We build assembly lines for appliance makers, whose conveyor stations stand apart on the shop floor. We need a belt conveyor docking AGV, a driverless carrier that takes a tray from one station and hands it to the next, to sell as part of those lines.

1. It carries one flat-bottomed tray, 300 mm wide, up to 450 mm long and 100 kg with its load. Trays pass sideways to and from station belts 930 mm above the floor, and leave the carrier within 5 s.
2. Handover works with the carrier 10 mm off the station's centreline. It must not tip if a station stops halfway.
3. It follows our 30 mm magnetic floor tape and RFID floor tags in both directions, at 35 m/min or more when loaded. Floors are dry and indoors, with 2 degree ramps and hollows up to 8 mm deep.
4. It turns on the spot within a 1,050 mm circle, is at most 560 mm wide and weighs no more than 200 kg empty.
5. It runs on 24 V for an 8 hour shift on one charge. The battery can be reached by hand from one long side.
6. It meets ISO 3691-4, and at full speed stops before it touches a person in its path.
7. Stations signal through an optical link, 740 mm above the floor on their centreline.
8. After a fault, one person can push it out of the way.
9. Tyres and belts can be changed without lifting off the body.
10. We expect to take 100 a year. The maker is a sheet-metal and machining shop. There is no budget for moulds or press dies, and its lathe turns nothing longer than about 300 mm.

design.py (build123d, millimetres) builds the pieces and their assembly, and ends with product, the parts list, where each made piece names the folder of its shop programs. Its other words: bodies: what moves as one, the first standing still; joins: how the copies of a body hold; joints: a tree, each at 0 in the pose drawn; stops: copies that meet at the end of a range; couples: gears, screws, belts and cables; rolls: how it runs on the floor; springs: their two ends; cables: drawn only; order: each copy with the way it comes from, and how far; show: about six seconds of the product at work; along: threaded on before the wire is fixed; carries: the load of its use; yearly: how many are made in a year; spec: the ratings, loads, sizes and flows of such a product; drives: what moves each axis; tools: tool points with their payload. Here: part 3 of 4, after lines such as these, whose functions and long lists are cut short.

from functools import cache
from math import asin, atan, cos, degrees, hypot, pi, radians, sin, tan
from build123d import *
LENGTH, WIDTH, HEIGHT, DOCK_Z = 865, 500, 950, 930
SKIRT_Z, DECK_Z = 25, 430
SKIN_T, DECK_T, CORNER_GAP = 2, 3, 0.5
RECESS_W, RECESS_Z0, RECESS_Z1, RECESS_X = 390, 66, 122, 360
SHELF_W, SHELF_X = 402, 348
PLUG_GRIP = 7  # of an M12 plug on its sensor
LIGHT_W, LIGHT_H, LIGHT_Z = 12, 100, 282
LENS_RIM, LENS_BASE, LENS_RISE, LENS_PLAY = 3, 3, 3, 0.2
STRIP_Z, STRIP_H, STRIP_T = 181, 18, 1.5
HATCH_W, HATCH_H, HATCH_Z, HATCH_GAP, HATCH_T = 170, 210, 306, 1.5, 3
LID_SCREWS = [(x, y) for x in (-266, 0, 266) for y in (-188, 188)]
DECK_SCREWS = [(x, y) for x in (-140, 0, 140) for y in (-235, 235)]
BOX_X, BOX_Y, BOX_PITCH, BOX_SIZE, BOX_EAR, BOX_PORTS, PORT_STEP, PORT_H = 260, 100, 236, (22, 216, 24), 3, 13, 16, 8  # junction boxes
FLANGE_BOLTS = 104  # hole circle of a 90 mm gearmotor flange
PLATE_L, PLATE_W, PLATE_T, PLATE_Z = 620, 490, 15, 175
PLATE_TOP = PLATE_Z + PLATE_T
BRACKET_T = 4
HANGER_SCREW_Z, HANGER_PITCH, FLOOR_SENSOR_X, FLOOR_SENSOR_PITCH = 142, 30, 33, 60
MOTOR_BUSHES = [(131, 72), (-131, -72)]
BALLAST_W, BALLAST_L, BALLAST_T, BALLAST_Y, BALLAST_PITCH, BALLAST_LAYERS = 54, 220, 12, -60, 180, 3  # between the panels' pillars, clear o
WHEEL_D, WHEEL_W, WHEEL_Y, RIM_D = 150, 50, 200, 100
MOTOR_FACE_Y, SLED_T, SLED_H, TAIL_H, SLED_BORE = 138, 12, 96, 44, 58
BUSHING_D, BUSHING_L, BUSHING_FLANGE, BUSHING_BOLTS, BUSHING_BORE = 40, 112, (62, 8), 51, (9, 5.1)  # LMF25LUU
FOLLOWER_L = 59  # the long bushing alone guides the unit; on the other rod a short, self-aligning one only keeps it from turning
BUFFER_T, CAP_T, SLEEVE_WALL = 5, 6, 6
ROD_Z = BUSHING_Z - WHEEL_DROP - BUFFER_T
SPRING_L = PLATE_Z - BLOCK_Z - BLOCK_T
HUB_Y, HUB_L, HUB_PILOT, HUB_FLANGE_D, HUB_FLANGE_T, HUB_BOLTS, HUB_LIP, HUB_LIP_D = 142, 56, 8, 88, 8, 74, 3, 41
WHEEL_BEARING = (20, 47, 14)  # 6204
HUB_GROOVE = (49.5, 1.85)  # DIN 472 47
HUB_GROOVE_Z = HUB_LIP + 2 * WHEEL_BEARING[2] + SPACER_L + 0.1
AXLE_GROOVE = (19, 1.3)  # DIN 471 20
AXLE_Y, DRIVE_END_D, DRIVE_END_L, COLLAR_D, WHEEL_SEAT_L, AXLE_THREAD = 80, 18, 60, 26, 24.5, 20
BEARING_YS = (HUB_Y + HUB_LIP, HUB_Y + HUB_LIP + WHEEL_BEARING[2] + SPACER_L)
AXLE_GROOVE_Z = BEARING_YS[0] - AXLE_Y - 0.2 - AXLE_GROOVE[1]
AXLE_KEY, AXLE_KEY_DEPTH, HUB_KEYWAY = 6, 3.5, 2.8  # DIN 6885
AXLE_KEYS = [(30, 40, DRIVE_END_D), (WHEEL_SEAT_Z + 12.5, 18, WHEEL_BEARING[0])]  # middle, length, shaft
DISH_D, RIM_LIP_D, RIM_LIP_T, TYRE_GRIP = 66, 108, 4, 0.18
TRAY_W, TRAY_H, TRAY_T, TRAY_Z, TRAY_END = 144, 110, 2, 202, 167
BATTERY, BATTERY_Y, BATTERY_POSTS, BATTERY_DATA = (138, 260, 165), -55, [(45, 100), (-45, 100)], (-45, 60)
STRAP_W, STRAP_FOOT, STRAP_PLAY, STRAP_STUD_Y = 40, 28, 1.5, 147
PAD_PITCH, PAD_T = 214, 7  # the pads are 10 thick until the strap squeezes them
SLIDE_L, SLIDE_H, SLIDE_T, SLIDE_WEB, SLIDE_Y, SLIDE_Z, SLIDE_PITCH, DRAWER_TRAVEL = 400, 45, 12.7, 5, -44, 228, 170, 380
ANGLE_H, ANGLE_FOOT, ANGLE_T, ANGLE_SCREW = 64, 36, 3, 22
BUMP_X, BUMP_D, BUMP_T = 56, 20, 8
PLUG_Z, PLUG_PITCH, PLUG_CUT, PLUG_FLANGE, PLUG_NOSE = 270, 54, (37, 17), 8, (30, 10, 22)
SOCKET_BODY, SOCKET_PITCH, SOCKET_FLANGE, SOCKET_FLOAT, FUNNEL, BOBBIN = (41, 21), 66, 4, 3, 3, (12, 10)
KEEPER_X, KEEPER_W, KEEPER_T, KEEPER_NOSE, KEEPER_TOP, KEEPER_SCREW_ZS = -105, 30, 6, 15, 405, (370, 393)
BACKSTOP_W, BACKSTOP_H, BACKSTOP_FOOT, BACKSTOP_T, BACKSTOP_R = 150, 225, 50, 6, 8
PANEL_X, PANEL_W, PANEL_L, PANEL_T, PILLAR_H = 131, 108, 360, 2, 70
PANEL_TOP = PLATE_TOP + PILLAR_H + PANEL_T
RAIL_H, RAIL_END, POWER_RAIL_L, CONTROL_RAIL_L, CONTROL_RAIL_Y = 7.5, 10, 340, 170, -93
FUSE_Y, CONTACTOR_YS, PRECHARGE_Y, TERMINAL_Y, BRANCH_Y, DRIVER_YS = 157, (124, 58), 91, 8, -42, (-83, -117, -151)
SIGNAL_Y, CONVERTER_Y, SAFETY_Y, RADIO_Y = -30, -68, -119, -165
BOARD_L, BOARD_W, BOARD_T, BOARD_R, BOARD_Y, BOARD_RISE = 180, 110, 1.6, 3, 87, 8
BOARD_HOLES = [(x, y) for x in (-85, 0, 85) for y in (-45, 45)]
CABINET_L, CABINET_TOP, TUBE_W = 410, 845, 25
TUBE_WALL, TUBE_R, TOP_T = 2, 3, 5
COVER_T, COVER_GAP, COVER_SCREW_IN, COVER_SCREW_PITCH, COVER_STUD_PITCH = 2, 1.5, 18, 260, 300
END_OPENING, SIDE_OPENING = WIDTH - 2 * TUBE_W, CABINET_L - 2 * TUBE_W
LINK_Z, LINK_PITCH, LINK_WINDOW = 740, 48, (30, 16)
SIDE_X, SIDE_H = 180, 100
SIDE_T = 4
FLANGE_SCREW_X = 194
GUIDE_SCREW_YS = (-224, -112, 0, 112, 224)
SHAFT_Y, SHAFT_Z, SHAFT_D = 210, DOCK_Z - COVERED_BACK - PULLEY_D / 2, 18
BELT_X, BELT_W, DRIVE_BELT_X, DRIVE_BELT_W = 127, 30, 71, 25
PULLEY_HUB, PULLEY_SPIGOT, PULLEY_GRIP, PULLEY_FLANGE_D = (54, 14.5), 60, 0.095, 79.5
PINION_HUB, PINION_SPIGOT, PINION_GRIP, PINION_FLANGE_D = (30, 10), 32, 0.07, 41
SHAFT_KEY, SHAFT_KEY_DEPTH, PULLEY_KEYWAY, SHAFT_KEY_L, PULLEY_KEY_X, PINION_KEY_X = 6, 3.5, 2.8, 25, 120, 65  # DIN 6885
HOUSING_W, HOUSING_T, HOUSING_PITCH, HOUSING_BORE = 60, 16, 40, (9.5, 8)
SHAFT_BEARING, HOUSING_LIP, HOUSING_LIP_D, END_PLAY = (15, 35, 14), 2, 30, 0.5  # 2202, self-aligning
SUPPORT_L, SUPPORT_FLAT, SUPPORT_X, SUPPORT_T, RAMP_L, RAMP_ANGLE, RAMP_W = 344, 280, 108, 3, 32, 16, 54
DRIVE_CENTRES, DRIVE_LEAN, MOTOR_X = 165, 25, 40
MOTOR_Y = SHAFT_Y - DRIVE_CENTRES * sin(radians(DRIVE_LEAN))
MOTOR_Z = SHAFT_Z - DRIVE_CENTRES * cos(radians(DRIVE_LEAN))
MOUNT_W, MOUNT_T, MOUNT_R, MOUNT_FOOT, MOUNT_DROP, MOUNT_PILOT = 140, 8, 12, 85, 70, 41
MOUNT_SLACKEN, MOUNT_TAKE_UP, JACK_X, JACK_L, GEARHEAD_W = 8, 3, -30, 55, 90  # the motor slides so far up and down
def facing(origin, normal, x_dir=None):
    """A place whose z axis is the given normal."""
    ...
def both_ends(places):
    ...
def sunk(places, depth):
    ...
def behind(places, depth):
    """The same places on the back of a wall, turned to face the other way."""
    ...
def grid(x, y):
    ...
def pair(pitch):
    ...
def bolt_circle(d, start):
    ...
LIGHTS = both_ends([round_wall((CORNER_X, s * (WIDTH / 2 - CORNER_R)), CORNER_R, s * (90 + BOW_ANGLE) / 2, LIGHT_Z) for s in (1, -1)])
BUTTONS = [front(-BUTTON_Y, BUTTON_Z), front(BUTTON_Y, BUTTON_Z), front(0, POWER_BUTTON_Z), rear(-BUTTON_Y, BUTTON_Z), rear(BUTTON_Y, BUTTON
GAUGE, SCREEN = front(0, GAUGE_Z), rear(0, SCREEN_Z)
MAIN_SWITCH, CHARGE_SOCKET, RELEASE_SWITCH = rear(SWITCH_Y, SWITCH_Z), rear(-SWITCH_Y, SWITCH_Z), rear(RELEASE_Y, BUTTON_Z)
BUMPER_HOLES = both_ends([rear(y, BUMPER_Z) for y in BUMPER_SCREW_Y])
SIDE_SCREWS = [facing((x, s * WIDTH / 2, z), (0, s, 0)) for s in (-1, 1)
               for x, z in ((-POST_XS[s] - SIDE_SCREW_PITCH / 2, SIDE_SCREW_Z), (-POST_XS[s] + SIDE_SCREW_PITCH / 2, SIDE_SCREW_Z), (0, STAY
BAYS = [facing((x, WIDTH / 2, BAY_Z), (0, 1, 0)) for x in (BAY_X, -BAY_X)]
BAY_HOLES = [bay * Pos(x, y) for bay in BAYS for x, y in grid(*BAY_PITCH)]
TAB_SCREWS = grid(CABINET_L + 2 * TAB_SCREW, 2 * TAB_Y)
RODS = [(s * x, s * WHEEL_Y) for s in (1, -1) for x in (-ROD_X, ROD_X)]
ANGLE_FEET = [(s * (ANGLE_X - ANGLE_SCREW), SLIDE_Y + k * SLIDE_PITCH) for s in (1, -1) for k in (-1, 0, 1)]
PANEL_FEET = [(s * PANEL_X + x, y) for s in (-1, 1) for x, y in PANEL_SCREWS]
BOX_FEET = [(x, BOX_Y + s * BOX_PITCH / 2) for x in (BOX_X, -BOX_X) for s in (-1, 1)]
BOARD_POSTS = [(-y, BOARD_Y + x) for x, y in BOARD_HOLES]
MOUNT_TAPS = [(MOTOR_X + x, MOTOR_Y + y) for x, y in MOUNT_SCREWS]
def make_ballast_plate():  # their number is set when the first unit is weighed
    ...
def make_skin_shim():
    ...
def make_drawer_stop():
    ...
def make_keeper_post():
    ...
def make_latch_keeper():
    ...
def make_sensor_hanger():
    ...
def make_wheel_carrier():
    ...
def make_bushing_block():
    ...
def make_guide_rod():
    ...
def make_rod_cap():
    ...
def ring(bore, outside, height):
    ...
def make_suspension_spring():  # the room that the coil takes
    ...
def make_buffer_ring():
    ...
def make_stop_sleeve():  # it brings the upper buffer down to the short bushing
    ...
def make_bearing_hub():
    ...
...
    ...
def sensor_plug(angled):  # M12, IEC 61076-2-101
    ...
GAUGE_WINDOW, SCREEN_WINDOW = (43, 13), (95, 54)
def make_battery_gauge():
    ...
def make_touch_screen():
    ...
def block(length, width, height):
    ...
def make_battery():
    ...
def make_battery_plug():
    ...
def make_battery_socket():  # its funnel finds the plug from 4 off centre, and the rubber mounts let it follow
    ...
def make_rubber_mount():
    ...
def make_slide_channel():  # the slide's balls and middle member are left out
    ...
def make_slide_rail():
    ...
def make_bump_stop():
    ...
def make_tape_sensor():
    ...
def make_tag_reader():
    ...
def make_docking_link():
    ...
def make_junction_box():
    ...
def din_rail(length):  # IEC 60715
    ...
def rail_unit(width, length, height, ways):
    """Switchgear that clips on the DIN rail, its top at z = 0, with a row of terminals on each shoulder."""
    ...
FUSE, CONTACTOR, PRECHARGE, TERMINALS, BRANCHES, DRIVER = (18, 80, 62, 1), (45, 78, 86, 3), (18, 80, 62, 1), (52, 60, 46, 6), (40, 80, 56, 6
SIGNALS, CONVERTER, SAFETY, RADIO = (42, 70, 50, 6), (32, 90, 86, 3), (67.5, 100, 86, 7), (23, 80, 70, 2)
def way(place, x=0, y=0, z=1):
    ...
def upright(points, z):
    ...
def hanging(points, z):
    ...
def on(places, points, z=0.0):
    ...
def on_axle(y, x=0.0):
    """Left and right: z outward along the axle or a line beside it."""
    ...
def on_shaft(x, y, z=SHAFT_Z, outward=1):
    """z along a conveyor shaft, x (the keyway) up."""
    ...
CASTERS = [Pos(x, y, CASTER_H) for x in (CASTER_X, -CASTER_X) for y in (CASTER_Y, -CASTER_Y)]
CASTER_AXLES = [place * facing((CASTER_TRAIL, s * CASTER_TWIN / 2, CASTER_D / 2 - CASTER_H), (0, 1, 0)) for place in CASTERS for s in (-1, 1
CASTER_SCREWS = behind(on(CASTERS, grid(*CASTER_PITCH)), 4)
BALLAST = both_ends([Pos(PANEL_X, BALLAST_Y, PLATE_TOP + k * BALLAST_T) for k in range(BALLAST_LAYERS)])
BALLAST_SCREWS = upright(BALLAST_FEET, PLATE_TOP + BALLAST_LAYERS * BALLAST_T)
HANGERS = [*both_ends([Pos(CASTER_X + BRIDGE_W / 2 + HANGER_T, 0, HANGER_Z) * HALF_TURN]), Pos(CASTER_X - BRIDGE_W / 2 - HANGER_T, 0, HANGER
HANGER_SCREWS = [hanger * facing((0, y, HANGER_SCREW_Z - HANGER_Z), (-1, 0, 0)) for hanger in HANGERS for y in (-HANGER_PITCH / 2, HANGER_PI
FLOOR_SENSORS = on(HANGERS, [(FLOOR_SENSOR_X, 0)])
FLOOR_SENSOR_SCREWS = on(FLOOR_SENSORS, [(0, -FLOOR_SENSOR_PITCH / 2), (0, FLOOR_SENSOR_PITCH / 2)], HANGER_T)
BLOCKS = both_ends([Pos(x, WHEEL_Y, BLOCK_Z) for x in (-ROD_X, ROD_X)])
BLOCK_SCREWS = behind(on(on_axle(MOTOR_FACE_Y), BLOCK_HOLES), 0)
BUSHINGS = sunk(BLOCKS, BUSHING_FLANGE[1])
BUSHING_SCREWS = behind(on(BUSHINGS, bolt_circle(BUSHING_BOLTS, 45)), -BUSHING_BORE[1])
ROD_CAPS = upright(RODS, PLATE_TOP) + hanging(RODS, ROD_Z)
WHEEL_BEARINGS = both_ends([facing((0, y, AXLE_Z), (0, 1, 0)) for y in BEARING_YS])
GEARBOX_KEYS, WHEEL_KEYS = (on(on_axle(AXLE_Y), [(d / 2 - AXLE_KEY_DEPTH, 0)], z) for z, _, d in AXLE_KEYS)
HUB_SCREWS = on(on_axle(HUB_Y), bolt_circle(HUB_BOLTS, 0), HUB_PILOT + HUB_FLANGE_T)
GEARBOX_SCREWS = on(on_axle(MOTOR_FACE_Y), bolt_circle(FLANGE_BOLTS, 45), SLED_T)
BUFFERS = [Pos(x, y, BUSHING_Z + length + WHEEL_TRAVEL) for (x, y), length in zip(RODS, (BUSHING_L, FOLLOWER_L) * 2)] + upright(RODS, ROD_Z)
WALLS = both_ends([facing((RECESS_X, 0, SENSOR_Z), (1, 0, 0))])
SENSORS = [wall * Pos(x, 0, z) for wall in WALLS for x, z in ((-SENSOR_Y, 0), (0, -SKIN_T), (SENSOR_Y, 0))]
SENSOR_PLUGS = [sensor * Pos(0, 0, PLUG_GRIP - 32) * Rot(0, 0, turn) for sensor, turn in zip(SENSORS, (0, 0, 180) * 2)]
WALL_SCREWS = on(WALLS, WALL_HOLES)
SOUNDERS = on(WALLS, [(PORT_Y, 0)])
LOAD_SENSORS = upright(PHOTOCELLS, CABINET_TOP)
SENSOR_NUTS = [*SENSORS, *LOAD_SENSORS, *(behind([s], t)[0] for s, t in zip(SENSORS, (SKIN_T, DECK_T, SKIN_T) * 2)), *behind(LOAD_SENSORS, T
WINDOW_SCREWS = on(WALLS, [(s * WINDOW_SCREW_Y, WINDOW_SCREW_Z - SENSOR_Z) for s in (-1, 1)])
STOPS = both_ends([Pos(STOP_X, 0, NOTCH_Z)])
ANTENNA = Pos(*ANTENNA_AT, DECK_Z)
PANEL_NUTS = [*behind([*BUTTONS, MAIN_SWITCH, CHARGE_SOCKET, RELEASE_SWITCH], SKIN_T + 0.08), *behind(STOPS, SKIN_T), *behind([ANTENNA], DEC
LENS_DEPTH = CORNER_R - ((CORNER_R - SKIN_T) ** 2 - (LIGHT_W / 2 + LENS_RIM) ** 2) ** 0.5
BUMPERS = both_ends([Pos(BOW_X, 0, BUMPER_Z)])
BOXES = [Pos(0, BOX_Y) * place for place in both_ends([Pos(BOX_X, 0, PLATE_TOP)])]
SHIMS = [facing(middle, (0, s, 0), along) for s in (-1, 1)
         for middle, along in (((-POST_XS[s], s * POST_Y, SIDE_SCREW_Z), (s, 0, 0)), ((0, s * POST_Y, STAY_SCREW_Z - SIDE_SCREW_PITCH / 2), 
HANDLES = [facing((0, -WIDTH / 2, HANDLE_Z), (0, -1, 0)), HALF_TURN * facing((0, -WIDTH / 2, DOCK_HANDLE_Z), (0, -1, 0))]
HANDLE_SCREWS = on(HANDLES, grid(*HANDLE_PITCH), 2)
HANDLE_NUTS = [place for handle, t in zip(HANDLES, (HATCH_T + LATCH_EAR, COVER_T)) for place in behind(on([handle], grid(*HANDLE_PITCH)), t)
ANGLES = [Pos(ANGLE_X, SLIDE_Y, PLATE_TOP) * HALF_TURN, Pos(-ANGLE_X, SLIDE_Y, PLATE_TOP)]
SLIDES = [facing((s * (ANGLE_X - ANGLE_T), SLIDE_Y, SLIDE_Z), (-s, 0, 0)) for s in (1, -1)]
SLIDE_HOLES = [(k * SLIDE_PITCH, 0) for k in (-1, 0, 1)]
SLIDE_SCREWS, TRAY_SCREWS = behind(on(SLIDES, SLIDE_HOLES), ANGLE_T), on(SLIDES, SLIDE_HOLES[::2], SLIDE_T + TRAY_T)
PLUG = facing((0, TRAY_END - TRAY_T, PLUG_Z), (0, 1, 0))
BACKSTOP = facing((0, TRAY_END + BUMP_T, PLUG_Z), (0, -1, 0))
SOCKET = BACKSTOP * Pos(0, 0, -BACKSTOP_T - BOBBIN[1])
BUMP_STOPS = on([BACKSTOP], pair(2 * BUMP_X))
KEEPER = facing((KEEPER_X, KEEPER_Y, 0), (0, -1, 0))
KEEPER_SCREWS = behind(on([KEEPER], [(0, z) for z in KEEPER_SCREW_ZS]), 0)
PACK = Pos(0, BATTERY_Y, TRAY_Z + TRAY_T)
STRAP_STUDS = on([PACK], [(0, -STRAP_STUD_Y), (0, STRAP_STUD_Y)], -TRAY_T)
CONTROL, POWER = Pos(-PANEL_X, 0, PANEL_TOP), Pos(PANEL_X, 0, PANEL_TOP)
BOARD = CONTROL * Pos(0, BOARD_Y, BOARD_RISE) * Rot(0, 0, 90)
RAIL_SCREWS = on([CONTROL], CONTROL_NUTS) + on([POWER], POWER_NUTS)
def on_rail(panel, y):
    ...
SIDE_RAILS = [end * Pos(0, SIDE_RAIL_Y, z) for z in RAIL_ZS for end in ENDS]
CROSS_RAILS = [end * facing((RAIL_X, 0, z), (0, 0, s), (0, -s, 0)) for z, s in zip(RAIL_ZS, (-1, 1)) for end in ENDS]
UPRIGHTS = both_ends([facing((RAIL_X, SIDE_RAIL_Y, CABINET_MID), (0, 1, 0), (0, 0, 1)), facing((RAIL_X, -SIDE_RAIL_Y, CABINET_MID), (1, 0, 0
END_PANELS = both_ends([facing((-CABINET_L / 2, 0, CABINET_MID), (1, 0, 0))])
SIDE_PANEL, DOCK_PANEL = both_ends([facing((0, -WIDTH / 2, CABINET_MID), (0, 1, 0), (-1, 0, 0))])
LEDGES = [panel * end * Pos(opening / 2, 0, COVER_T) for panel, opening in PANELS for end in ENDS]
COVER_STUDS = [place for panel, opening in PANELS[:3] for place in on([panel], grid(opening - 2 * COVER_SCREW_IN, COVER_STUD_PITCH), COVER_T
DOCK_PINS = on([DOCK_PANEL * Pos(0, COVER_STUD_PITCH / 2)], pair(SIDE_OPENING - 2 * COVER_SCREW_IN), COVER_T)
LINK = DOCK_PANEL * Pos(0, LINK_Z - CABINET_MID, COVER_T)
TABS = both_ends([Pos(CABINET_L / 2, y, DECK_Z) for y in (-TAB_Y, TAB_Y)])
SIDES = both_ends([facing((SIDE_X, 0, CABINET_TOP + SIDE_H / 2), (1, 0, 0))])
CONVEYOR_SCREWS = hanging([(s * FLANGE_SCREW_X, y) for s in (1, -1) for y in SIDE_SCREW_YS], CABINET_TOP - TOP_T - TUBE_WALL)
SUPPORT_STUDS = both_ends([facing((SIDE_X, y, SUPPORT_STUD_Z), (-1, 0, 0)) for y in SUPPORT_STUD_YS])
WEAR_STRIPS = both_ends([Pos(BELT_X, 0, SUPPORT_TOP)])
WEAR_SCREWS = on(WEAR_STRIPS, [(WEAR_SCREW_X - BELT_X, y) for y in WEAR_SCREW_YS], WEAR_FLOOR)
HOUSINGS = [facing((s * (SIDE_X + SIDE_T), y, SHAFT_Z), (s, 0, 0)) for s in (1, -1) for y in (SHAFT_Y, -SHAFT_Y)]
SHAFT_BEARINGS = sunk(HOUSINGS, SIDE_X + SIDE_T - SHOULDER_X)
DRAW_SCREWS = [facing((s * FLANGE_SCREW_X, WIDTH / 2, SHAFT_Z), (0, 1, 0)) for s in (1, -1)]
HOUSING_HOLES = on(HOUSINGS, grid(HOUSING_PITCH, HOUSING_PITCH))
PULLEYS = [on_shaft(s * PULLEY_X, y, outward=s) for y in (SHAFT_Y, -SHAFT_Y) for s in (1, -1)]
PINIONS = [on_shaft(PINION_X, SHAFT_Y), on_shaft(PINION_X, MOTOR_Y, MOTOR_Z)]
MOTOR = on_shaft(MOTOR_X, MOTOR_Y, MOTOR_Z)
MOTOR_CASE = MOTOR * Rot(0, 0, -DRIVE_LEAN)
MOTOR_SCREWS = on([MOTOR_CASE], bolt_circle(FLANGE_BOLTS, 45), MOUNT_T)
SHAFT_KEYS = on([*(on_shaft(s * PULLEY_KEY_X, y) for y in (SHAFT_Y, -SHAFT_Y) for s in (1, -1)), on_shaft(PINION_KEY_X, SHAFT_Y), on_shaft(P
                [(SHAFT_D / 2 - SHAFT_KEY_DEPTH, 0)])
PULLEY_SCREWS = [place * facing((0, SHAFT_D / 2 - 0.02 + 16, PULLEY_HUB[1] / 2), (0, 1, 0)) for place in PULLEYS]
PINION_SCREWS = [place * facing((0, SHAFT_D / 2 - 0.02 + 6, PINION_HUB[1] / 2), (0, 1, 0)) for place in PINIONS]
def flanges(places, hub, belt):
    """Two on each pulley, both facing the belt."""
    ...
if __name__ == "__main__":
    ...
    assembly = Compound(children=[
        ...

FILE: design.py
        Pos(0, TRAY_END + BUMP_T, PLATE_TOP) * make_drawer_stop(),  # Drawer stop-1
        KEEPER * Pos(0, PLATE_TOP, KEEPER_T) * make_keeper_post(),  # Keeper post-1
        *[p * make_ballast_plate() for p in BALLAST],  # Ballast plate
        *[p * cap_screw(8, 50) for p in BALLAST_SCREWS],  # Ballast screw with thread lock
        *[p * make_caster_plate() for p in CASTERS],  # Caster plate
        *[p * make_caster_fork() for p in CASTERS],  # Caster fork
        *[p * make_caster_wheel() for p in CASTER_AXLES],  # Caster wheel
        *[p * cap_screw(8, 12) for p in CASTER_SCREWS],  # Caster screw with thread lock
        *[p * make_sensor_hanger() for p in HANGERS],  # Sensor hanger
        *[p * button_screw(5, 10) for p in HANGER_SCREWS],  # Hanger screw with thread lock
        *[p * make_tape_sensor() for p in FLOOR_SENSORS[:2]],  # Tape sensor
        FLOOR_SENSORS[2] * make_tag_reader(),  # Tag reader-1
        *[p * button_screw(4, 12) for p in FLOOR_SENSOR_SCREWS],  # Floor sensor screw

        *[p * make_guide_rod() for p in upright(RODS, ROD_Z)],  # Guide rod
        *[p * make_rod_cap() for p in ROD_CAPS],  # Rod cap
        *[p * sunk_screw(8, 25) for p in sunk(ROD_CAPS, -CAP_T)],  # Rod screw with thread lock
        *[p * make_buffer_ring() for p in BUFFERS],  # Buffer ring
        *[p * make_stop_sleeve() for p in sunk(BUFFERS[1:4:2], -BUFFER_T)],  # Stop sleeve
        *[p * make_suspension_spring() for p in upright(RODS, PLATE_Z - SPRING_L)],  # Suspension spring
        *[p * make_wheel_carrier() for p in on_axle(MOTOR_FACE_Y)],  # Wheel carrier
        *[p * make_bushing_block() for p in BLOCKS],  # Bushing block
        *[p * cap_screw(8, 30) for p in BLOCK_SCREWS],  # Block screw
        *[p * linear_bushing(BUSHING_L) for p in BUSHINGS[::2]],  # Linear bushing
        *[p * linear_bushing(FOLLOWER_L) for p in BUSHINGS[1::2]],  # Follower bushing
        *[p * cap_screw(5, 16) for p in BUSHING_SCREWS],  # Bushing screw with thread lock
        *[p * make_bearing_hub() for p in on_axle(HUB_Y)],  # Bearing hub
        *[p * cap_screw(6, 16) for p in HUB_SCREWS],  # Hub screw
        *[p * bearing_ring(WHEEL_BEARING, True) for p in WHEEL_BEARINGS],  # Wheel bearing outer ring
        *[p * bearing_ring(WHEEL_BEARING, False) for p in WHEEL_BEARINGS],  # Wheel bearing inner ring
        *[p * make_bearing_spacer() for p in on_axle(BEARING_YS[0] + WHEEL_BEARING[2])],  # Bearing spacer
        *[p * make_inner_spacer() for p in on_axle(BEARING_YS[0] + WHEEL_BEARING[2])],  # Inner spacer
        *[p * circlip(42, HUB_GROOVE[0], 1.75, 20.5) for p in on_axle(HUB_Y + HUB_GROOVE_Z + 0.05)],  # Hub circlip
        *[p * make_axle() for p in on_axle(AXLE_Y)],  # Axle
        *[p * circlip(AXLE_GROOVE[0], 24, 1.2, 12.5) for p in on_axle(AXLE_Y + AXLE_GROOVE_Z + 0.05)],  # Axle circlip
        *[p * parallel_key(AXLE_KEY, AXLE_KEYS[0][1]) for p in GEARBOX_KEYS],  # Gearbox key
        *[p * parallel_key(AXLE_KEY, AXLE_KEYS[1][1]) for p in WHEEL_KEYS],  # Wheel key
        *[p * make_wheel_hub() for p in on_axle(WHEEL_Y)],  # Wheel hub
        *[p * make_tyre() for p in on_axle(WHEEL_Y)],  # Tyre
        *[p * make_wheel_cap() for p in on_axle(WHEEL_Y + WHEEL_W / 2)],  # Wheel cap
        *[p * cap_screw(8, 20) for p in on_axle(WHEEL_Y + WHEEL_W / 2 + RIM_LIP_T)],  # Axle screw with thread lock
        *[p * make_wheel_gearmotor() for p in on_axle(MOTOR_FACE_Y)],  # Wheel gearmotor
        *[p * make_wheel_gearmotor_output() for p in on_axle(MOTOR_FACE_Y)],  # Wheel gearmotor output
        *[p * cap_screw(8, 25) for p in GEARBOX_SCREWS],  # Gearbox screw

        Location() * make_skin(),  # Skin-1
        Pos(0, 0, DECK_Z - DECK_T) * make_deck(),  # Deck-1
        *[p * make_stop_pocket() for p in STOPS],  # Stop pocket
        *[p * make_stop_pocket_floor() for p in sunk(STOPS, SKIN_T)],  # Stop pocket floor
        *[p * make_recess_shelf() for p in both_ends([Pos(SHELF_X, 0, z) for z in (RECESS_Z0 - SKIN_T, RECESS_Z1)])],  # Recess shelf
        *[p * make_sensor_wall_lug() for p in sunk(WALL_SCREWS, SKIN_T)],  # Sensor wall lug
        *[p * make_sensor_wall() for p in WALLS],  # Sensor wall
        *[p * button_screw(4, 8) for p in WALL_SCREWS],  # Sensor wall screw with nylon patch
        *[p * make_sensor_plate() for p in sunk(WALLS, SKIN_T)],  # Sensor plate
        *[p * button_screw(3, 6) for p in WINDOW_SCREWS],  # Sensor plate screw
        *[p * make_barrel_sensor() for p in SENSORS],  # Obstacle sensor
        *[p * sensor_plug(False) for p in SENSOR_PLUGS[1::3]],  # Straight sensor plug
        *[p * sensor_plug(True) for p in SENSOR_PLUGS[::3] + SENSOR_PLUGS[2::3]],  # Angled sensor plug
        *[p * make_barrel_sensor() for p in LOAD_SENSORS],  # Load photocell
        *[p * make_sounder() for p in SOUNDERS],  # Sounder
        *[p * make_sensor_nut() for p in SENSOR_NUTS],  # Sensor nut
        *[p * make_push_button() for p in BUTTONS],  # Push button
        *[p * make_stop_button() for p in STOPS],  # Emergency stop button
        *[p * make_stop_mushroom() for p in STOPS],  # Emergency stop mushroom
        MAIN_SWITCH * make_main_switch(),  # Main switch-1
        RELEASE_SWITCH * make_key_switch(),  # Brake release switch-1
        CHARGE_SOCKET * make_charging_socket(),  # Charging socket-1
        ANTENNA * make_antenna(),  # Antenna-1
        *[p * make_panel_nut() for p in PANEL_NUTS],  # Panel nut
        GAUGE * make_battery_gauge(),  # Battery gauge-1
        GAUGE * Pos(0, 0, 1) * block(*GAUGE_WINDOW, 0.6),  # Gauge glass-1
        SCREEN * make_touch_screen(),  # Touch screen-1
        SCREEN * Pos(0, 0, 3) * block(*SCREEN_WINDOW, 0.6),  # Screen glass-1
        *[p * make_light_lens() for p in sunk(LIGHTS, LENS_DEPTH)],  # Light lens
        *[p * block(10, LIGHT_H, 4) for p in behind(LIGHTS, LENS_DEPTH + LENS_BASE)],  # LED strip
        *[p * make_bumper_carrier() for p in BUMPERS],  # Bumper carrier
        *[p * button_screw(6, 10) for p in behind(BUMPER_HOLES, SKIN_T)],  # Bumper screw with thread lock
        *[p * make_safety_edge() for p in BUMPERS],  # Safety edge
        Pos(0, 0, STRIP_Z) * make_rub_strip(),  # Rub strip-1
        *[p * make_clinch_nut() for p in behind(BAY_HOLES, SKIN_T)],  # Cover clinch nut
        *[p * make_service_cover() for p in BAYS],  # Service cover
        *[p * button_screw(4, 8) for p in sunk(BAY_HOLES, -SKIN_T)],  # Cover screw with nylon patch
        *[p * make_junction_box() for p in BOXES],  # Junction box
        *[p * button_screw(5, 12) for p in upright(BOX_FEET, PLATE_TOP + BOX_EAR)],  # Box screw with thread lock
        *[p * make_skin_shim() for p in SHIMS],  # Skin shim
        *[p * button_screw(4, 10) for p in SIDE_SCREWS],  # Skin screw with thread lock
        *[p * sunk_screw(4, 10) for p in upright(DECK_SCREWS, DECK_Z)],  # Deck screw
        Pos(0, 0, DECK_Z - DECK_T) * make_lid(),  # Lid-1
        *[p * sunk_screw(4, 10) for p in upright(LID_SCREWS, DECK_Z)],  # Lid screw
        *[p * make_pull_handle() for p in HANDLES],  # Pull handle
        *[p * button_screw(4, 16) for p in HANDLE_SCREWS],  # Handle screw
        *[p * make_handle_nut() for p in HANDLE_NUTS],  # Handle nut

        *[p * make_cable_bush() for p in upright(MOTOR_BUSHES, PLATE_TOP)],  # Cable grommet

        *[p * make_slide_bracket() for p in ANGLES],  # Slide bracket
        *[p * ring(5.3, 10, 1) for p in upright(ANGLE_FEET, PLATE_TOP + ANGLE_T)],  # Slide bracket washer
        *[p * cap_screw(5, 12) for p in upright(ANGLE_FEET, PLATE_TOP + ANGLE_T + 1)],  # Slide bracket screw with thread lock
        *[p * make_slide_channel() for p in SLIDES],  # Slide channel
        *[p * make_slide_rail() for p in SLIDES],  # Slide rail
        *[p * button_screw(4, 8) for p in SLIDE_SCREWS],  # Slide screw with thread lock
        *[p * button_screw(4, 6) for p in TRAY_SCREWS],  # Tray screw with thread lock
        Pos(0, 0, TRAY_Z) * make_battery_tray(),  # Battery tray-1
        facing((0, -WIDTH / 2, HATCH_Z), (0, -1, 0)) * make_hatch(),  # Hatch-1
        PACK * make_battery(),  # Battery-1
        *[PACK * Pos(0, s * PAD_PITCH / 2, BATTERY[2]) * block(STRAP_W, STRAP_W, PAD_T) for s in (-1, 1)],  # Battery pad
        PACK * make_battery_strap(),  # Battery strap-1
        *[p * make_clinch_stud() for p in STRAP_STUDS],  # Strap stud
        *[p * make_lock_nut() for p in sunk(STRAP_STUDS, -2 * TRAY_T)],  # Strap nut
        PLUG * make_battery_plug(),  # Battery plug-1
        SOCKET * make_battery_socket(),  # Battery socket-1
        *[p * button_screw(4, 10) for p in on([PLUG], pair(PLUG_PITCH), TRAY_T)],  # Plug screw
        *[p * make_rubber_mount() for p in behind(on([BACKSTOP], pair(SOCKET_PITCH)), BACKSTOP_T)],  # Socket mount
        *[p * button_screw(4, 8) for p in behind(on([SOCKET], pair(SOCKET_PITCH)), SOCKET_FLANGE)],  # Socket screw with thread lock
        *[p * make_bump_stop() for p in BUMP_STOPS],  # Drawer buffer
        *[p * button_screw(4, 10) for p in behind(BUMP_STOPS, BACKSTOP_T)],  # Buffer screw with thread lock
        HANDLES[0] * make_drawer_latch(),  # Drawer latch-1
        HANDLES[0] * make_drawer_latch_bolt(),  # Drawer latch bolt-1
        KEEPER * make_latch_keeper(),  # Latch keeper-1
        *[p * button_screw(5, 12) for p in KEEPER_SCREWS],  # Keeper screw with thread lock

        *[p * make_pillar() for p in upright(PANEL_FEET, PLATE_TOP)],  # Panel pillar
        CONTROL * make_control_panel(),  # Control panel-1
        POWER * make_power_panel(),  # Power panel-1
        *[p * button_screw(5, 10) for p in upright(PANEL_FEET, PANEL_TOP)],  # Panel screw with thread lock
        *[p * ring(3, 4.2, BOARD_RISE + PANEL_T) for p in on([CONTROL], BOARD_POSTS, -PANEL_T)],  # Board standoff
        BOARD * make_controller_board(),  # Controller board-1
        *[p * button_screw(3, 6) for p in on([BOARD], BOARD_HOLES, BOARD_T)],  # Board screw with thread lock
        POWER * din_rail(POWER_RAIL_L),  # DIN rail-1
        CONTROL * Pos(0, CONTROL_RAIL_Y) * din_rail(CONTROL_RAIL_L),  # Short DIN rail-1
        *[p * button_screw(4, 8) for p in sunk(RAIL_SCREWS, -1)],  # Unit screw with nylon patch
        *[p * make_clinch_nut() for p in behind(RAIL_SCREWS, PANEL_T)],  # Clinch nut
        on_rail(POWER, FUSE_Y) * rail_unit(*FUSE),  # Main fuse-1
        *[on_rail(POWER, y) * rail_unit(*CONTACTOR) for y in CONTACTOR_YS],  # Contactor
        on_rail(POWER, PRECHARGE_Y) * rail_unit(*PRECHARGE),  # Precharge resistor-1
        on_rail(POWER, TERMINAL_Y) * rail_unit(*TERMINALS),  # Terminal block-1
        on_rail(POWER, BRANCH_Y) * rail_unit(*BRANCHES),  # Branch fuses-1
        *[on_rail(POWER, y) * rail_unit(*DRIVER) for y in DRIVER_YS],  # Motor driver
        on_rail(CONTROL, SIGNAL_Y) * rail_unit(*SIGNALS),  # Signal terminals-1
        on_rail(CONTROL, CONVERTER_Y) * rail_unit(*CONVERTER),  # Logic converter-1
        on_rail(CONTROL, SAFETY_Y) * rail_unit(*SAFETY),  # Safety controller-1
        on_rail(CONTROL, RADIO_Y) * rail_unit(*RADIO),  # Radio-1

        *[p * make_cabinet_side_rail() for p in SIDE_RAILS],  # Cabinet side rail
        *[p * make_cabinet_cross_rail() for p in CROSS_RAILS],  # Cabinet cross rail
        *[p * make_cabinet_upright() for p in UPRIGHTS],  # Cabinet upright
        Pos(0, 0, CABINET_TOP - TOP_T) * make_cabinet_top(),  # Cabinet top-1
        *[p * make_foot_tab() for p in TABS],  # Foot tab
        *[p * sunk_screw(5, 14) for p in upright(TAB_SCREWS, DECK_Z + BRACKET_T)],  # Tab screw
        *[p * make_end_panel() for p in END_PANELS],  # End panel
        SIDE_PANEL * make_side_panel(),  # Side panel-1
        *[p * weld_stud(15) for p in COVER_STUDS],  # Cabinet panel stud
        *[p * make_flange_nut() for p in sunk(COVER_STUDS, -BRACKET_T)],  # Cabinet panel nut
        *[p * make_panel_ledge() for p in LEDGES],  # Panel ledge
        DOCK_PANEL * make_dock_panel(),  # Dock panel-1
        *[p * weld_stud(25) for p in DOCK_PINS],  # Dock panel pin
        *[p * button_screw(4, 8) for p in behind(on([DOCK_PANEL], grid(SIDE_OPENING - 2 * COVER_SCREW_IN, COVER_SCREW_PITCH)), 0)],  # Dock panel screw with thread lock
        LINK * make_docking_link(),  # Docking link-1
        *[p * button_screw(4, 10) for p in behind(on([LINK], pair(LINK_PITCH)), COVER_T)],  # Link screw

        SIDES[0] * make_conveyor_side(),  # Conveyor side-1
        SIDES[1] * make_opposite_conveyor_side(),  # Opposite conveyor side-1
        *[p * make_washer_screw() for p in CONVEYOR_SCREWS],  # Conveyor side screw with thread lock
        *[p * make_belt_support() for p in both_ends([Pos(SIDE_X, 0, CABINET_TOP)])],  # Belt support
        *[p * weld_stud(12) for p in SUPPORT_STUDS],  # Support stud
        *[p * ring(5.3, 10, 1) for p in sunk(SUPPORT_STUDS, -SUPPORT_T)],  # Support washer
        *[p * make_lock_nut() for p in sunk(SUPPORT_STUDS, -SUPPORT_T - 1)],  # Support nut
        *[p * make_wear_strip() for p in WEAR_STRIPS],  # Wear strip
        *[p * button_screw(4, 8) for p in WEAR_SCREWS],  # Wear strip screw with nylon patch
        *[p * make_guide() for p in both_ends([Pos(0, 0, HEIGHT)])],  # Guide
        *[p * sunk_screw(4, 10) for p in both_ends(upright([(FLANGE_SCREW_X, y) for y in GUIDE_SCREW_YS], HEIGHT))],  # Guide screw
        *[p * make_bearing_housing() for p in HOUSINGS],  # Bearing housing
        *[p * cap_screw(5, 20) for p in sunk(HOUSING_HOLES, HOUSING_BORE[1] - HOUSING_T)],  # Housing screw
        *[p * ring(5.3, 10, 1) for p in behind(HOUSING_HOLES, SIDE_T)],  # Housing washer
        *[p * make_lock_nut() for p in behind(HOUSING_HOLES, SIDE_T + 1)],  # Housing nut
        *[p * bearing_ring(SHAFT_BEARING, True) for p in SHAFT_BEARINGS],  # Shaft bearing outer ring
        *[p * bearing_ring(SHAFT_BEARING, False) for p in SHAFT_BEARINGS],  # Shaft bearing inner ring
        *[p * button_screw(4, 16) for p in DRAW_SCREWS],  # Draw screw with thread lock
        on_shaft(0, SHAFT_Y) * make_drive_shaft(),  # Drive shaft-1
        on_shaft(0, -SHAFT_Y) * make_idler_shaft(),  # Idler shaft-1
        *[p * make_shaft_journal() for p in SHAFT_BEARINGS],  # Shaft journal
        *[p * parallel_key(SHAFT_KEY, SHAFT_KEY_L) for p in SHAFT_KEYS],  # Pulley key
        *[p * make_belt_pulley() for p in PULLEYS],  # Belt pulley
        *[p * make_belt_pulley_flange() for p in flanges(PULLEYS, PULLEY_HUB, BELT_W)],  # Belt pulley flange
        *[p * set_screw(6, 16) for p in PULLEY_SCREWS],  # Belt pulley set screw with thread lock
        *[p * make_drive_pulley() for p in PINIONS],  # Drive pulley
        *[p * make_drive_pulley_flange() for p in flanges(PINIONS, PINION_HUB, DRIVE_BELT_W)],  # Drive pulley flange
        *[p * set_screw(4, 6) for p in PINION_SCREWS],  # Drive pulley set screw with thread lock
        *[facing((x, -SHAFT_Y, SHAFT_Z), (1, 0, 0)) * make_carrying_belt() for x in (BELT_X, -BELT_X)],  # Carrying belt
        on_shaft(DRIVE_BELT_X, MOTOR_Y, MOTOR_Z) * Rot(0, 0, -DRIVE_LEAN) * make_drive_belt(),  # Drive belt-1
        Pos(MOTOR_X, MOTOR_Y, MOTOR_Z) * make_motor_bracket(),  # Motor bracket-1
        *[p * cap_screw(5, 12) for p in hanging(MOUNT_TAPS, CABINET_TOP - TOP_T - MOUNT_T)],  # Bracket screw with thread lock
        Pos(MOTOR_X + JACK_X, MOTOR_Y, MOTOR_Z + GEARHEAD_W / 2 + JACK_L) * set_screw(8, JACK_L),  # Jack screw with thread lock-1
        MOTOR_CASE * make_conveyor_gearmotor(),  # Conveyor gearmotor-1
        MOTOR * make_conveyor_gearmotor_output(),  # Conveyor gearmotor output-1
        *[p * ring(8.4, 16, 1.6) for p in MOTOR_SCREWS],  # Motor washer
        *[p * cap_screw(8, 25) for p in sunk(MOTOR_SCREWS, -1.6)],  # Motor screw with thread lock
    ])

# ======== The product

YELLOW, ALLOY, ZINC, BLACK, GREY = "#f0ec1e paint", "anodised aluminium", "zinc steel", "black plastic", "light grey plastic"
STEEL, SHEET, BAR, TURNING = "mild steel S235", "steel DC01", "aluminium 6061-T6", "free-cutting steel 11SMnPb30"
MADE = {
    "Chassis plate": (STEEL, YELLOW), "Caster bridge": (STEEL, YELLOW), "Chassis post": (STEEL, YELLOW), "Top frame": (STEEL, YELLOW),
    "Skirt stay": (STEEL, YELLOW), "Bumper strut": (STEEL, YELLOW), "Drawer stop": (STEEL, YELLOW), "Keeper post": (STEEL, YELLOW), "Latch keeper": (STEEL, ZINC), "Ballast plate": (STEEL, ZINC),
    "Sensor hanger": ("aluminium 5052-H32", "aluminium"), "Wheel carrier": (STEEL, "dark grey paint"), "Bushing block": (BAR, ALLOY),
    "Guide rod": ("hardened shaft steel", "steel"), "Rod cap": (STEEL, ZINC), "Inner spacer": (TURNING, "blackened steel"), "Suspension spring": ("spring steel", "blackened steel"),
    "Buffer ring": ("rubber NR", "black rubber"), "Bearing hub": ("steel C45", "blackened steel"), "Bearing spacer": (BAR, "aluminium"),
    "Axle": ("steel C45", "blackened steel"), "Wheel hub": (STEEL, "blackened steel"), "Wheel cap": (STEEL, ZINC),
    "Skin": (SHEET, YELLOW), "Deck": (SHEET, YELLOW), "Stop pocket": (SHEET, YELLOW), "Recess shelf": (SHEET, YELLOW), "Sensor wall": (SHEET, YELLOW),
    "Sensor plate": (SHEET, YELLOW), "Light lens": ("acrylic", "#1c1ca8 plastic"), "Bumper carrier": ("aluminium 6063-T6", ALLOY), "Lid": (SHEET, "#1d1d1f paint"),
    "Skin shim": ("aluminium 5052-H32", "aluminium"), "Slide bracket": ("galvanised steel DX51D", ZINC),
    "Battery tray": (SHEET, YELLOW), "Hatch": (SHEET, YELLOW), "Battery strap": ("galvanised steel DX51D", ZINC),
    "Control panel": ("galvanised steel DX51D", ZINC), "Power panel": ("galvanised steel DX51D", ZINC), "Controller board": ("FR4", "green plastic"),
    "Cabinet side rail": (STEEL, YELLOW), "Cabinet cross rail": (STEEL, YELLOW), "Cabinet upright": (STEEL, YELLOW), "Cabinet top": (STEEL, YELLOW),
    "Foot tab": (STEEL, YELLOW), "Panel ledge": (STEEL, YELLOW), "End panel": (SHEET, YELLOW), "Side panel": (SHEET, YELLOW), "Dock panel": (SHEET, YELLOW),
    "Conveyor side": (STEEL, YELLOW), "Opposite conveyor side": (STEEL, YELLOW),
    "Belt support": ("stainless steel 304", "stainless steel"), "Guide": (BAR, ALLOY), "Bearing housing": (BAR, ALLOY),
    "Drive shaft": ("alloy steel 42CrMo4", ZINC), "Idler shaft": ("steel C45", ZINC), "Shaft journal": ("steel C45", "steel"),
    "Belt pulley": (BAR, ALLOY), "Belt pulley flange": (BAR, ALLOY),
    "Drive pulley": (BAR, ALLOY), "Drive pulley flange": (BAR, ALLOY), "Motor bracket": (STEEL, YELLOW),
    "Wear strip": ("HDPE", "light grey plastic"),
    "Stop sleeve": (BAR, "aluminium"), "Stop pocket floor": (SHEET, YELLOW), "Sensor wall lug": (STEEL, YELLOW), "Service cover": (SHEET, YELLOW),
}
STANDARD = {
    "Caster screw with thread lock": "ISO4762 M8x12", "Hanger screw with thread lock": "ISO7380 M5x10", "Floor sensor screw": "ISO7380 M4x12",
    "Rod screw with thread lock": "ISO10642 M8x25", "Block screw": "ISO4762 M8x30", "Bushing screw with thread lock": "ISO4762 M5x16",
    "Ballast screw with thread lock": "ISO4762 M8x50", "Hub screw": "ISO4762 M6x16", "Axle screw with thread lock": "ISO4762 M8x20", "Gearbox screw": "ISO4762 M8x25",
    "Wheel bearing outer ring": "BEARING 6204", "Wheel bearing inner ring": "BEARING 6204",
    "Bumper screw with thread lock": "ISO7380 M6x10", "Deck screw": "ISO10642 M4x10", "Handle screw": "ISO7380 M4x16", "Handle nut": "ISO10511 M4",
    "Cover clinch nut": "CLINCH M4", "Cover screw with nylon patch": "ISO7380 M4x8", "Box screw with thread lock": "ISO7380 M5x12",
    "Slide bracket washer": "ISO7089 M5", "Slide bracket screw with thread lock": "ISO4762 M5x12", "Slide screw with thread lock": "ISO7380 M4x8", "Tray screw with thread lock": "ISO7380 M4x6",
    "Strap stud": "STUD M5x15", "Strap nut": "ISO7040 M5", "Plug screw": "ISO7380 M4x10", "Socket screw with thread lock": "ISO7380 M4x8",
    "Buffer screw with thread lock": "ISO7380 M4x10", "Keeper screw with thread lock": "ISO7380 M5x12",
    "Panel screw with thread lock": "ISO7380 M5x10", "Clinch nut": "CLINCH M4", "Board standoff": "STANDOFF M3x10", "Board screw with thread lock": "ISO7380 M3x6",
    "Unit screw with nylon patch": "ISO7380 M4x8", "Dock panel screw with thread lock": "ISO7380 M4x8", "Link screw": "ISO7380 M4x10",
    "Support washer": "ISO7089 M5", "Support nut": "ISO7040 M5", "Guide screw": "ISO10642 M4x10", "Wear strip screw with nylon patch": "ISO7380 M4x8",
    "Housing screw": "ISO4762 M5x20", "Housing washer": "ISO7089 M5", "Housing nut": "ISO7040 M5", "Draw screw with thread lock": "ISO7380 M4x16",
    "Belt pulley set screw with thread lock": "ISO4026 M6x16", "Drive pulley set screw with thread lock": "ISO4026 M4x6",
    "Bracket screw with thread lock": "ISO4762 M5x12", "Jack screw with thread lock": "ISO4026 M8x55", "Motor washer": "ISO7089 M8", "Motor screw with thread lock": "ISO4762 M8x25",
}


def thread(d, pitch, z0, z1, male=True, points=((0, 0),)):
    return [{"male": male, "d": d, "pitch": pitch, "from": [x, y, z0], "to": [x, y, z1]} for x, y in points]


def unit(name, finish, material, grams, threads=None, **more):
    return {"bought": name, "finish": finish, "material": material, "grams": grams, **({"threads": threads} if threads else {}), **more}


WHEEL_DRIVE = "brushless gear motor, right-angle bevel gears, 24 V 200 W 3000 rpm, 30:1, with 0.6 N m brake and safety encoder"
BELT_DRIVE = "brushless gear motor 24 V 90 W 3000 rpm, planetary 75:1 for 1700 N of belt pull, with 0.3 N m brake and Hall encoder"
CASTER = "twin-wheel swivel plate castor 75 x 25, crowned polyurethane treads, ball bearings, 200 kg"
LATCH, SWIVEL_BEARING = "slam latch for a recessed handle, sprung bolt, lift to release", "self-aligning ball bearing 2202-2RS 15x35x14"
SLIDE = "telescopic ball slide 45x12.7, 400 long, 380 travel, 45 kg a pair, tapped M4"
STOP_BUTTON = "emergency stop button 22 mm, twist to release, 2 NC contacts 24 V 3 A"
GAUGE_UNIT, SCREEN_UNIT = "battery gauge 24 V, LCD, CAN, snap-in", "touch screen 4.3 inch 24 V 3 W, RS-232, snap-in"
M22, M18 = thread(22, 1, 0, -14), thread(18, 1, 7.5, -24)
BOUGHT = {
    "Caster plate": unit(CASTER, ZINC, "steel", 380), "Caster fork": unit(CASTER, ZINC, "steel", 520), "Caster wheel": unit(CASTER, "#c8461e rubber", "polyurethane", 200),
    "Tape sensor": unit("magnetic tape sensor 160 mm, 24 V 1 W, CAN", BLACK, "ABS", 180, thread(4, 0.7, 0, -10, False, [(0, -FLOOR_SENSOR_PITCH / 2), (0, FLOOR_SENSOR_PITCH / 2)])),
    "Tag reader": unit("RFID floor tag reader 24 V 1 W, CAN", BLACK, "ABS", 150, thread(4, 0.7, 0, -10, False, [(0, -FLOOR_SENSOR_PITCH / 2), (0, FLOOR_SENSOR_PITCH / 2)])),
    "Linear bushing": unit("flanged linear ball bushing LMF25LUU 25x40x112, sealed", "steel", "steel", 540),
    "Follower bushing": unit("flanged linear ball bushing 25x40x59, self-aligning by 0.5 degree, sealed", "steel", "steel", 300),
    "Hub circlip": unit("circlip DIN 472 47", "blackened steel", "spring steel", 7, flexible=True),
    "Axle circlip": unit("circlip DIN 471 20", "blackened steel", "spring steel", 1.5, flexible=True),
    "Shaft bearing outer ring": unit(SWIVEL_BEARING, "steel", "steel", 42), "Shaft bearing inner ring": unit(SWIVEL_BEARING, "steel", "steel", 18),
    "Gearbox key": unit("parallel key DIN 6885 A 6x6x40", "steel", "steel", 11), "Wheel key": unit("parallel key DIN 6885 A 6x6x18", "steel", "steel", 5),
    "Pulley key": unit("parallel key DIN 6885 A 6x6x25", "steel", "steel", 7),
    "Tyre": unit("press-on polyurethane tyre 150x50x100", "#c8461e rubber", "polyurethane", 1000),
    "Wheel gearmotor": unit(WHEEL_DRIVE, "dark grey paint", "aluminium", 5200, thread(8, 1.25, 0, -17, False, bolt_circle(FLANGE_BOLTS, 45))),
    "Wheel gearmotor output": unit(WHEEL_DRIVE, "steel", "steel", 380),
    "Conveyor gearmotor": unit(BELT_DRIVE, "dark grey paint", "aluminium", 3400, thread(8, 1.25, 0, -16, False, bolt_circle(FLANGE_BOLTS, 45))),
    "Conveyor gearmotor output": unit(BELT_DRIVE, "steel", "steel", 100),
    "Carrying belt": unit("toothed belt AT5-1080, 30 wide, polyurethane with steel cords, fabric on the teeth and a 1.5 mm cover", "#22b82e rubber", "TPU", 165, flexible=True),
    "Drive belt": unit("toothed belt AT5-450 GEN III, 25 wide, polyurethane with steel cords, 44 N/cm a tooth", "#22b82e rubber", "TPU", 38, flexible=True),
    "Obstacle sensor": unit("ultrasonic safety sensor M18x1, PL d, 60 degree fan, stop and warning fields, 24 V 20 mA", "nickel", "brass", 40, M18 + thread(12, 1, -24, -32)),
    **{f"{kind} sensor plug": unit(f"{kind.lower()} M12 plug, moulded on its cable", BLACK, "TPU", 15, thread(12, 1, 0, -PLUG_GRIP, False)) for kind in ("Straight", "Angled")},
    "Load photocell": unit("diffuse photoelectric sensor M18x1, 24 V 20 mA", "nickel", "brass", 40, M18),
    "Sounder": unit("panel buzzer M18x1, 24 V 20 mA", BLACK, "ABS", 15, thread(18, 1, 0, -14)),
    "Sensor nut": unit("knurled sensor nut M18x1", BLACK, "PA6", 2, thread(18, 1, 0, 4, False)),
    "Push button": unit("push button 22 mm, stainless, 24 V 1 A", "stainless steel", "stainless steel", 35, M22),
    "Emergency stop button": unit(STOP_BUTTON, "#d8141c plastic", "PA6", 45, M22), "Emergency stop mushroom": unit(STOP_BUTTON, "#d8141c plastic", "PA6", 15),
    "Main switch": unit("battery main switch 24 V 50 A, 22 mm", BLACK, "PA6", 70, M22),
    "Brake release switch": unit("key switch 22 mm, spring return, 2 NO contacts 24 V 1 A", "nickel", "PA6", 70, M22),
    "Junction box": unit("passive junction box, 11 coded M8 ports and 2 coded trunk sockets, 24 V 4 A", BLACK, "PA6", 190),
    "Charging socket": unit("charging socket, 3 touch-proof poles, 29.2 V 15 A, with an NC contact that the plug opens, 22 mm", BLACK, "PA6", 35, M22),
    "Antenna": unit("puck antenna 2.4 GHz, 22 mm stud", BLACK, "ABS", 40, M22),
    "Panel nut": unit("panel nut M22x1", "nickel", "brass", 5, thread(22, 1, 0, 4, False)),
    "Battery gauge": unit(GAUGE_UNIT, BLACK, "ABS", 30), "Gauge glass": unit(GAUGE_UNIT, "#a4e070 plastic", "glass", 1),
    "Touch screen": unit(SCREEN_UNIT, BLACK, "ABS", 250), "Screen glass": unit(SCREEN_UNIT, "#30445a plastic", "glass", 8),
    "LED strip": unit("LED strip 24 V 1 W, 100 mm, self-adhesive", "white plastic", "silicone", 6),
    "Safety edge": unit("pressure-sensitive safety edge 26x37.5, 24 V, trips at 5 of its 25 mm of travel, self-adhesive foot", "black rubber", "rubber EPDM", 300),
    "Rub strip": unit("self-adhesive rub strip 18x1.5", "#e41e18 plastic", "TPE", 80, flexible=True),
    "Pull handle": unit("recessed pull handle 116x70", "stainless steel", "stainless steel", 150),
    "Cable grommet": unit("push-in cable grommet 26 mm", "black rubber", "rubber EPDM", 4),
    "Battery": unit("LiFePO4 battery 24 V 30 Ah with protection board, thermistor and charge counter on CAN", "#24467a plastic", "ABS", 8500),
    "Slide channel": unit(SLIDE, ZINC, "steel", 360, thread(4, 0.7, 0, SLIDE_WEB, False, SLIDE_HOLES)),
    "Slide rail": unit(SLIDE, ZINC, "steel", 180, thread(4, 0.7, SLIDE_T, SLIDE_T - SLIDE_WEB, False, SLIDE_HOLES[::2])),
    "Battery plug": unit("blind-mate battery connector, plug, 2 poles 50 A and 4 signal poles", GREY, "PBT-GF30", 45, thread(4, 0.7, 0, -PLUG_FLANGE, False, pair(PLUG_PITCH))),
    "Battery socket": unit("blind-mate battery connector, socket with funnel, 2 poles 50 A and 4 signal poles", GREY, "PBT-GF30", 50),
    "Socket mount": unit("rubber mount 12x10, M4 stud and M4 hole", "black rubber", "rubber NR", 4, thread(4, 0.7, 0, -BACKSTOP_T) + thread(4, 0.7, BOBBIN[1], BOBBIN[1] - 5, False)),
    "Drawer buffer": unit("rubber bump stop 20x8, M4 hole", "black rubber", "rubber NR", 6, thread(4, 0.7, 0, 5, False)),
    "Drawer latch": unit(LATCH, ZINC, "zinc", 190), "Drawer latch bolt": unit(LATCH, "stainless steel", "zinc", 110),
    "Panel pillar": unit("hexagon spacer M5x70, male and female", ZINC, "steel", 28, thread(5, 0.8, 0, -8) + thread(5, 0.8, PILLAR_H, PILLAR_H - 10, False)),
    "Motor driver": unit("brushless motor driver 24 V 15 A, 30 A peak, CAN, with safe torque off, brake output and separate logic supply, clips on DIN rail", BLACK, "aluminium", 320),
    "Radio": unit("Wi-Fi serial radio 24 V 2 W, external antenna, clips on DIN rail", GREY, "ABS", 140),
    "DIN rail": unit("DIN rail 35x7.5, 340 long", ZINC, "steel", 115), "Short DIN rail": unit("DIN rail 35x7.5, 170 long", ZINC, "steel", 58),
    "Main fuse": unit("fuse holder for DIN rail with 40 A fuse", "white plastic", "PA6", 70),
    "Contactor": unit("DC contactor 80 A with mirror contact, 24 V coil with suppressor, clips on DIN rail", GREY, "PA6", 480),
    "Precharge resistor": unit("precharge resistor 10 ohm 10 W, clips on DIN rail", GREY, "PA6", 60),
    "Signal terminals": unit("three-level sensor terminals with bridged supply rows, 24 V 10 A, clip on DIN rail", "grey plastic", "PA6", 90),
    "Terminal block": unit("distribution terminal block 57 A, clips on DIN rail", "grey plastic", "PA6", 150),
    "Branch fuses": unit("fuse terminals for DIN rail with blade fuses 3 x 20 A, 5 A, 1 A and 20 A", "grey plastic", "PA6", 150),
    "Safety controller": unit("safety controller 24 V 4 W, PL d, with safety edge and encoder inputs and 2 A outputs, clips on DIN rail", "yellow plastic", "PA6", 420),
    "Logic converter": unit("DC converter 24 V to 24 V 100 W, clips on DIN rail", "blue plastic", "PA6", 300),
    "Docking link": unit("optical docking link 24 V 1 W", BLACK, "PC", 70, thread(4, 0.7, 0, 10, False, pair(LINK_PITCH))),
    "Sensor plate screw": {"bought": "ISO7380 M3x6", "finish": YELLOW}, "Skin screw with thread lock": {"bought": "ISO7380 M4x10", "finish": YELLOW},
    "Tab screw": {"bought": "ISO10642 M5x14", "finish": YELLOW}, "Sensor wall screw with nylon patch": {"bought": "ISO7380 M4x8", "finish": YELLOW},
    **{name: unit(f"weld stud ISO 13918 PT M5x{length}", "steel", "steel", round(length / 6), thread(5, 0.8, length, 1.5))
       for name, length in (("Support stud", 12), ("Cabinet panel stud", 15))},
    "Dock panel pin": unit("weld pin ISO 13918 UT 5x25", "steel", "steel", 4),
    "Cabinet panel nut": unit("flanged lock nut DIN 6926 M5", ZINC, "steel", 2, thread(5, 0.8, 0, 7, False)),
    "Conveyor side screw with thread lock": unit("socket cap screw M4x12 with captive washer", ZINC, "steel", 2, thread(4, 0.7, 0, -11.2)),
    "Battery pad": unit("self-adhesive foam rubber pad 40x40x10", "black rubber", "foam", 3),
    "Lid screw": {"bought": "ISO10642 M4x10", "finish": "blackened steel"},
}


def of(name, *numbers):
    return [f"{name}-{k}" for k in numbers]


def every(name, count):
    return of(name, *range(1, count + 1))


def share(k, **counts):
    """The copies that belong to the k-th of several like units, by how many each unit has."""
    return [f"{name.replace('_', ' ')}-{(k - 1) * n + i}" for name, n in counts.items() for i in range(1, n + 1)]


def joined(kind, firsts, seconds):
    """Each of the first copies with its share of the second."""
    return [[a, seconds[k * len(seconds) // len(firsts)], kind] for k, a in enumerate(firsts)]


def put(copies, direction=None, travel=60):
    copies = [copies] if isinstance(copies, str) else copies
    return {"put": copies, **({"from": list(direction), "travel": travel} if direction else {})}


def bring(copies, *moves):
    return {"put": copies, "path": [list(move) for move in moves]}


def fit(name, places, travel=30, numbers=None):
    """Steps that bring copies in along their own axes, those that come the same way together."""
    ways = {}
    for k in numbers or range(1, len(places) + 1):
        ways.setdefault(way(places[k - 1]), []).append(f"{name}-{k}")
    return [put(copies, direction, travel) for direction, copies in ways.items()]


def group(name, *steps):
    return {"group": name, "steps": list(steps)}


X, Y, Z, MINUS_X, MINUS_Y, MINUS_Z = (1, 0, 0), (0, 1, 0), (0, 0, 1), (-1, 0, 0), (0, -1, 0), (0, 0, -1)
HANDS = {1: "left", 2: "right"}
SIDE_NAMES, PANEL_NAMES = ["Conveyor side-1", "Opposite conveyor side-1"], ["End panel-1", "End panel-2", "Side panel-1"]
POWER_UNITS = ["Main fuse-1", *every("Contactor", 2), "Precharge resistor-1", "Terminal block-1", "Branch fuses-1", *every("Motor driver", 3)]
CONTROL_UNITS = ["Signal terminals-1", "Logic converter-1", "Safety controller-1", "Radio-1"]


def drive_unit_order(k):
    out, inward, key = (Y, MINUS_Y, X) if k == 1 else (MINUS_Y, Y, MINUS_X)
    two, four = (2 * k - 1, 2 * k), range(4 * k - 3, 4 * k + 1)
    bearing = [[f"Wheel bearing outer ring-{n}", f"Wheel bearing inner ring-{n}"] for n in two]
    return group(
        f"{HANDS[k]} drive unit",
        put(f"Wheel carrier-{k}"), put(of("Bushing block", *two), out), put(of("Block screw", *four), inward, 40),
        put(f"Linear bushing-{k}", MINUS_Z, 120), put(share(two[0], Bushing_screw_with_thread_lock=4), MINUS_Z, 25),
        # each bearing is pressed on by its inner ring; the hub then slides over the outer rings
        group(f"{HANDS[k]} axle", put(f"Axle-{k}"), put(bearing[1], inward, 130), put([f"Inner spacer-{k}", f"Bearing spacer-{k}"], inward, 120), put(bearing[0], inward, 100),
              put(f"Axle circlip-{k}", inward, 75), put([f"Gearbox key-{k}", f"Wheel key-{k}"], key, 15), put(f"Bearing hub-{k}", inward, 130), put(f"Hub circlip-{k}", out, 45)),
        put(f"@{HANDS[k]} axle", out, 90), *fit("Hub screw", HUB_SCREWS, 30, four),
        put([f"Wheel gearmotor-{k}", f"Wheel gearmotor output-{k}"], inward, 80), *fit("Gearbox screw", GEARBOX_SCREWS, 30, four),
        group(f"{HANDS[k]} wheel", put(f"Wheel hub-{k}"), put(f"Tyre-{k}", out)), put(f"@{HANDS[k]} wheel", out),
        put(f"Wheel cap-{k}", out, 10), put(f"Axle screw with thread lock-{k}", out, 30))


def sensor_wall_order(k):
    """The wall gets its sensors on the bench, and goes in from outside with their plugs on."""
    out, back = way(WALLS[k - 1]), way(WALLS[k - 1], 0, 0, -1)
    return [group(f"sensor wall {k}", put(f"Sensor wall-{k}"), put(f"Sensor plate-{k}", back, 30), put(share(k, Sensor_plate_screw=2), out, 15),
                  put(share(k, Obstacle_sensor=3, Sounder=1), out, 50), put(share(k, Sensor_nut=3), out, 40), put(of("Sensor nut", *range(3 * k + 6, 3 * k + 9), 16 + k), back, 40),
                  put([f"Straight sensor plug-{k}", *of("Angled sensor plug", k, k + 2)], back, 20)),
            put(f"@sensor wall {k}", out, 110), put(share(k, Sensor_wall_screw_with_nylon_patch=2), out, 30)]


def pulley_order(name, k, place, key, screws):
    """A pulley gets its flanges, slides over its key and is locked."""
    axis, back = way(place), way(place, 0, 0, -1)
    return [group(f"{name} {k}".lower(), put(f"{name}-{k}"), put(f"{name} flange-{2 * k - 1}", back, 25), put(f"{name} flange-{2 * k}", axis, 10)),
            put(f"Pulley key-{key}", Z, 15), put(f"@{name} {k}".lower(), axis, 160), *fit(f"{name} set screw with thread lock", screws, 25, [k])]


def bearing_order(k):
    """On the bench the journal is pressed in, and the bearing on by its inner ring, both against the shaft's end."""
    return [put(f"Shaft journal-{k}", way(HOUSINGS[k - 1]), 30), put([f"Shaft bearing outer ring-{k}", f"Shaft bearing inner ring-{k}"], way(HOUSINGS[k - 1]), 20)]


def housing_order(k):
    out, inward = way(HOUSINGS[k - 1]), way(HOUSINGS[k - 1], 0, 0, -1)
    return [put(f"Bearing housing-{k}", out, 30), put(share(k, Housing_screw=4), out, 30), put(share(k, Housing_washer=4), inward, 10), put(share(k, Housing_nut=4), inward, 10)]


def side_order(k):
    three, inward = range(3 * k - 2, 3 * k + 1), way(SIDES[k - 1], 0, 0, -1)
    return [group(f"side {k}", put(SIDE_NAMES[k - 1]), put(of("Support stud", *three), inward, 20), put(f"Belt support-{k}", inward, 30),
                  put(of("Support washer", *three), inward, 20), put(of("Support nut", *three), inward, 20),
                  put(f"Wear strip-{k}", Z, 30), put(of("Wear strip screw with nylon patch", *three), Z, 15)),
            put(f"@side {k}", way(SIDES[k - 1]), 90), bring(share(k, Conveyor_side_screw_with_thread_lock=4), (0, 0, -50), [-40 * v for v in way(SIDES[k - 1])], (0, 0, -380))]


ORDER = [
    # the chassis is welded and coated
    put("Chassis plate-1"), put(every("Caster bridge", 2) + every("Skirt stay", 2), MINUS_Z), put(every("Chassis post", 4) + ["Drawer stop-1", "Keeper post-1"], Z), put("Top frame-1", Z),
    put(of("Bumper strut", 1, 2), X), put(of("Bumper strut", 3, 4), MINUS_X),
    # running gear
    *[put(share(k, Caster_plate=1, Caster_fork=1, Caster_wheel=2), MINUS_Z) for k in range(1, 5)], *fit("Caster screw with thread lock", CASTER_SCREWS, 20),

    *[step for k, sensor in enumerate(("Tape sensor-1", "Tape sensor-2", "Tag reader-1"), 1) for step in (
        group(f"floor sensor {k}", put(f"Sensor hanger-{k}"), put(sensor, MINUS_Z), put(share(k, Floor_sensor_screw=2), Z, 20)), put(f"@floor sensor {k}", MINUS_Z, 120))],
    *fit("Hanger screw with thread lock", HANGER_SCREWS, 20), put(of("Cable grommet", 1, 2), Z, 20),
    put(every("Guide rod", 4), MINUS_Z), *[bring(share(k, Rod_cap=2), (0, 0, 15), (0, s * 120, 0), (0, 0, 240)) for k, s in ((1, -1), (2, 1))], put(every("Rod screw with thread lock", 4), Z, 35),
    put(every("Stop sleeve", 2), MINUS_Z, 160), put(every("Buffer ring", 4), MINUS_Z, 160), put(every("Suspension spring", 4), MINUS_Z, 160),
    # a jack lifts each drive unit up its rods; to change a tyre it comes down the same way, with two screws out and its plugs pulled
    *[step for k in HANDS for step in (drive_unit_order(k), put(f"@{HANDS[k]} drive unit", MINUS_Z, 160))],
    # the followers slide up their rods into the blocks, and are screwed tight from below where the rods put them
    put(every("Follower bushing", 2), MINUS_Z, 80), put([name for k in (2, 4) for name in share(k, Bushing_screw_with_thread_lock=4)], MINUS_Z, 25),
    put(of("Buffer ring", 5, 6, 7, 8), MINUS_Z, 15), put(of("Rod cap", 5, 6, 7, 8), MINUS_Z, 15), put(of("Rod screw with thread lock", 5, 6, 7, 8), MINUS_Z, 35),
    # the ballast lies under the electrical panels
    *[put(of("Ballast plate", k, k + BALLAST_LAYERS), Z) for k in range(1, BALLAST_LAYERS + 1)], put(every("Ballast screw with thread lock", 4), Z, 60),
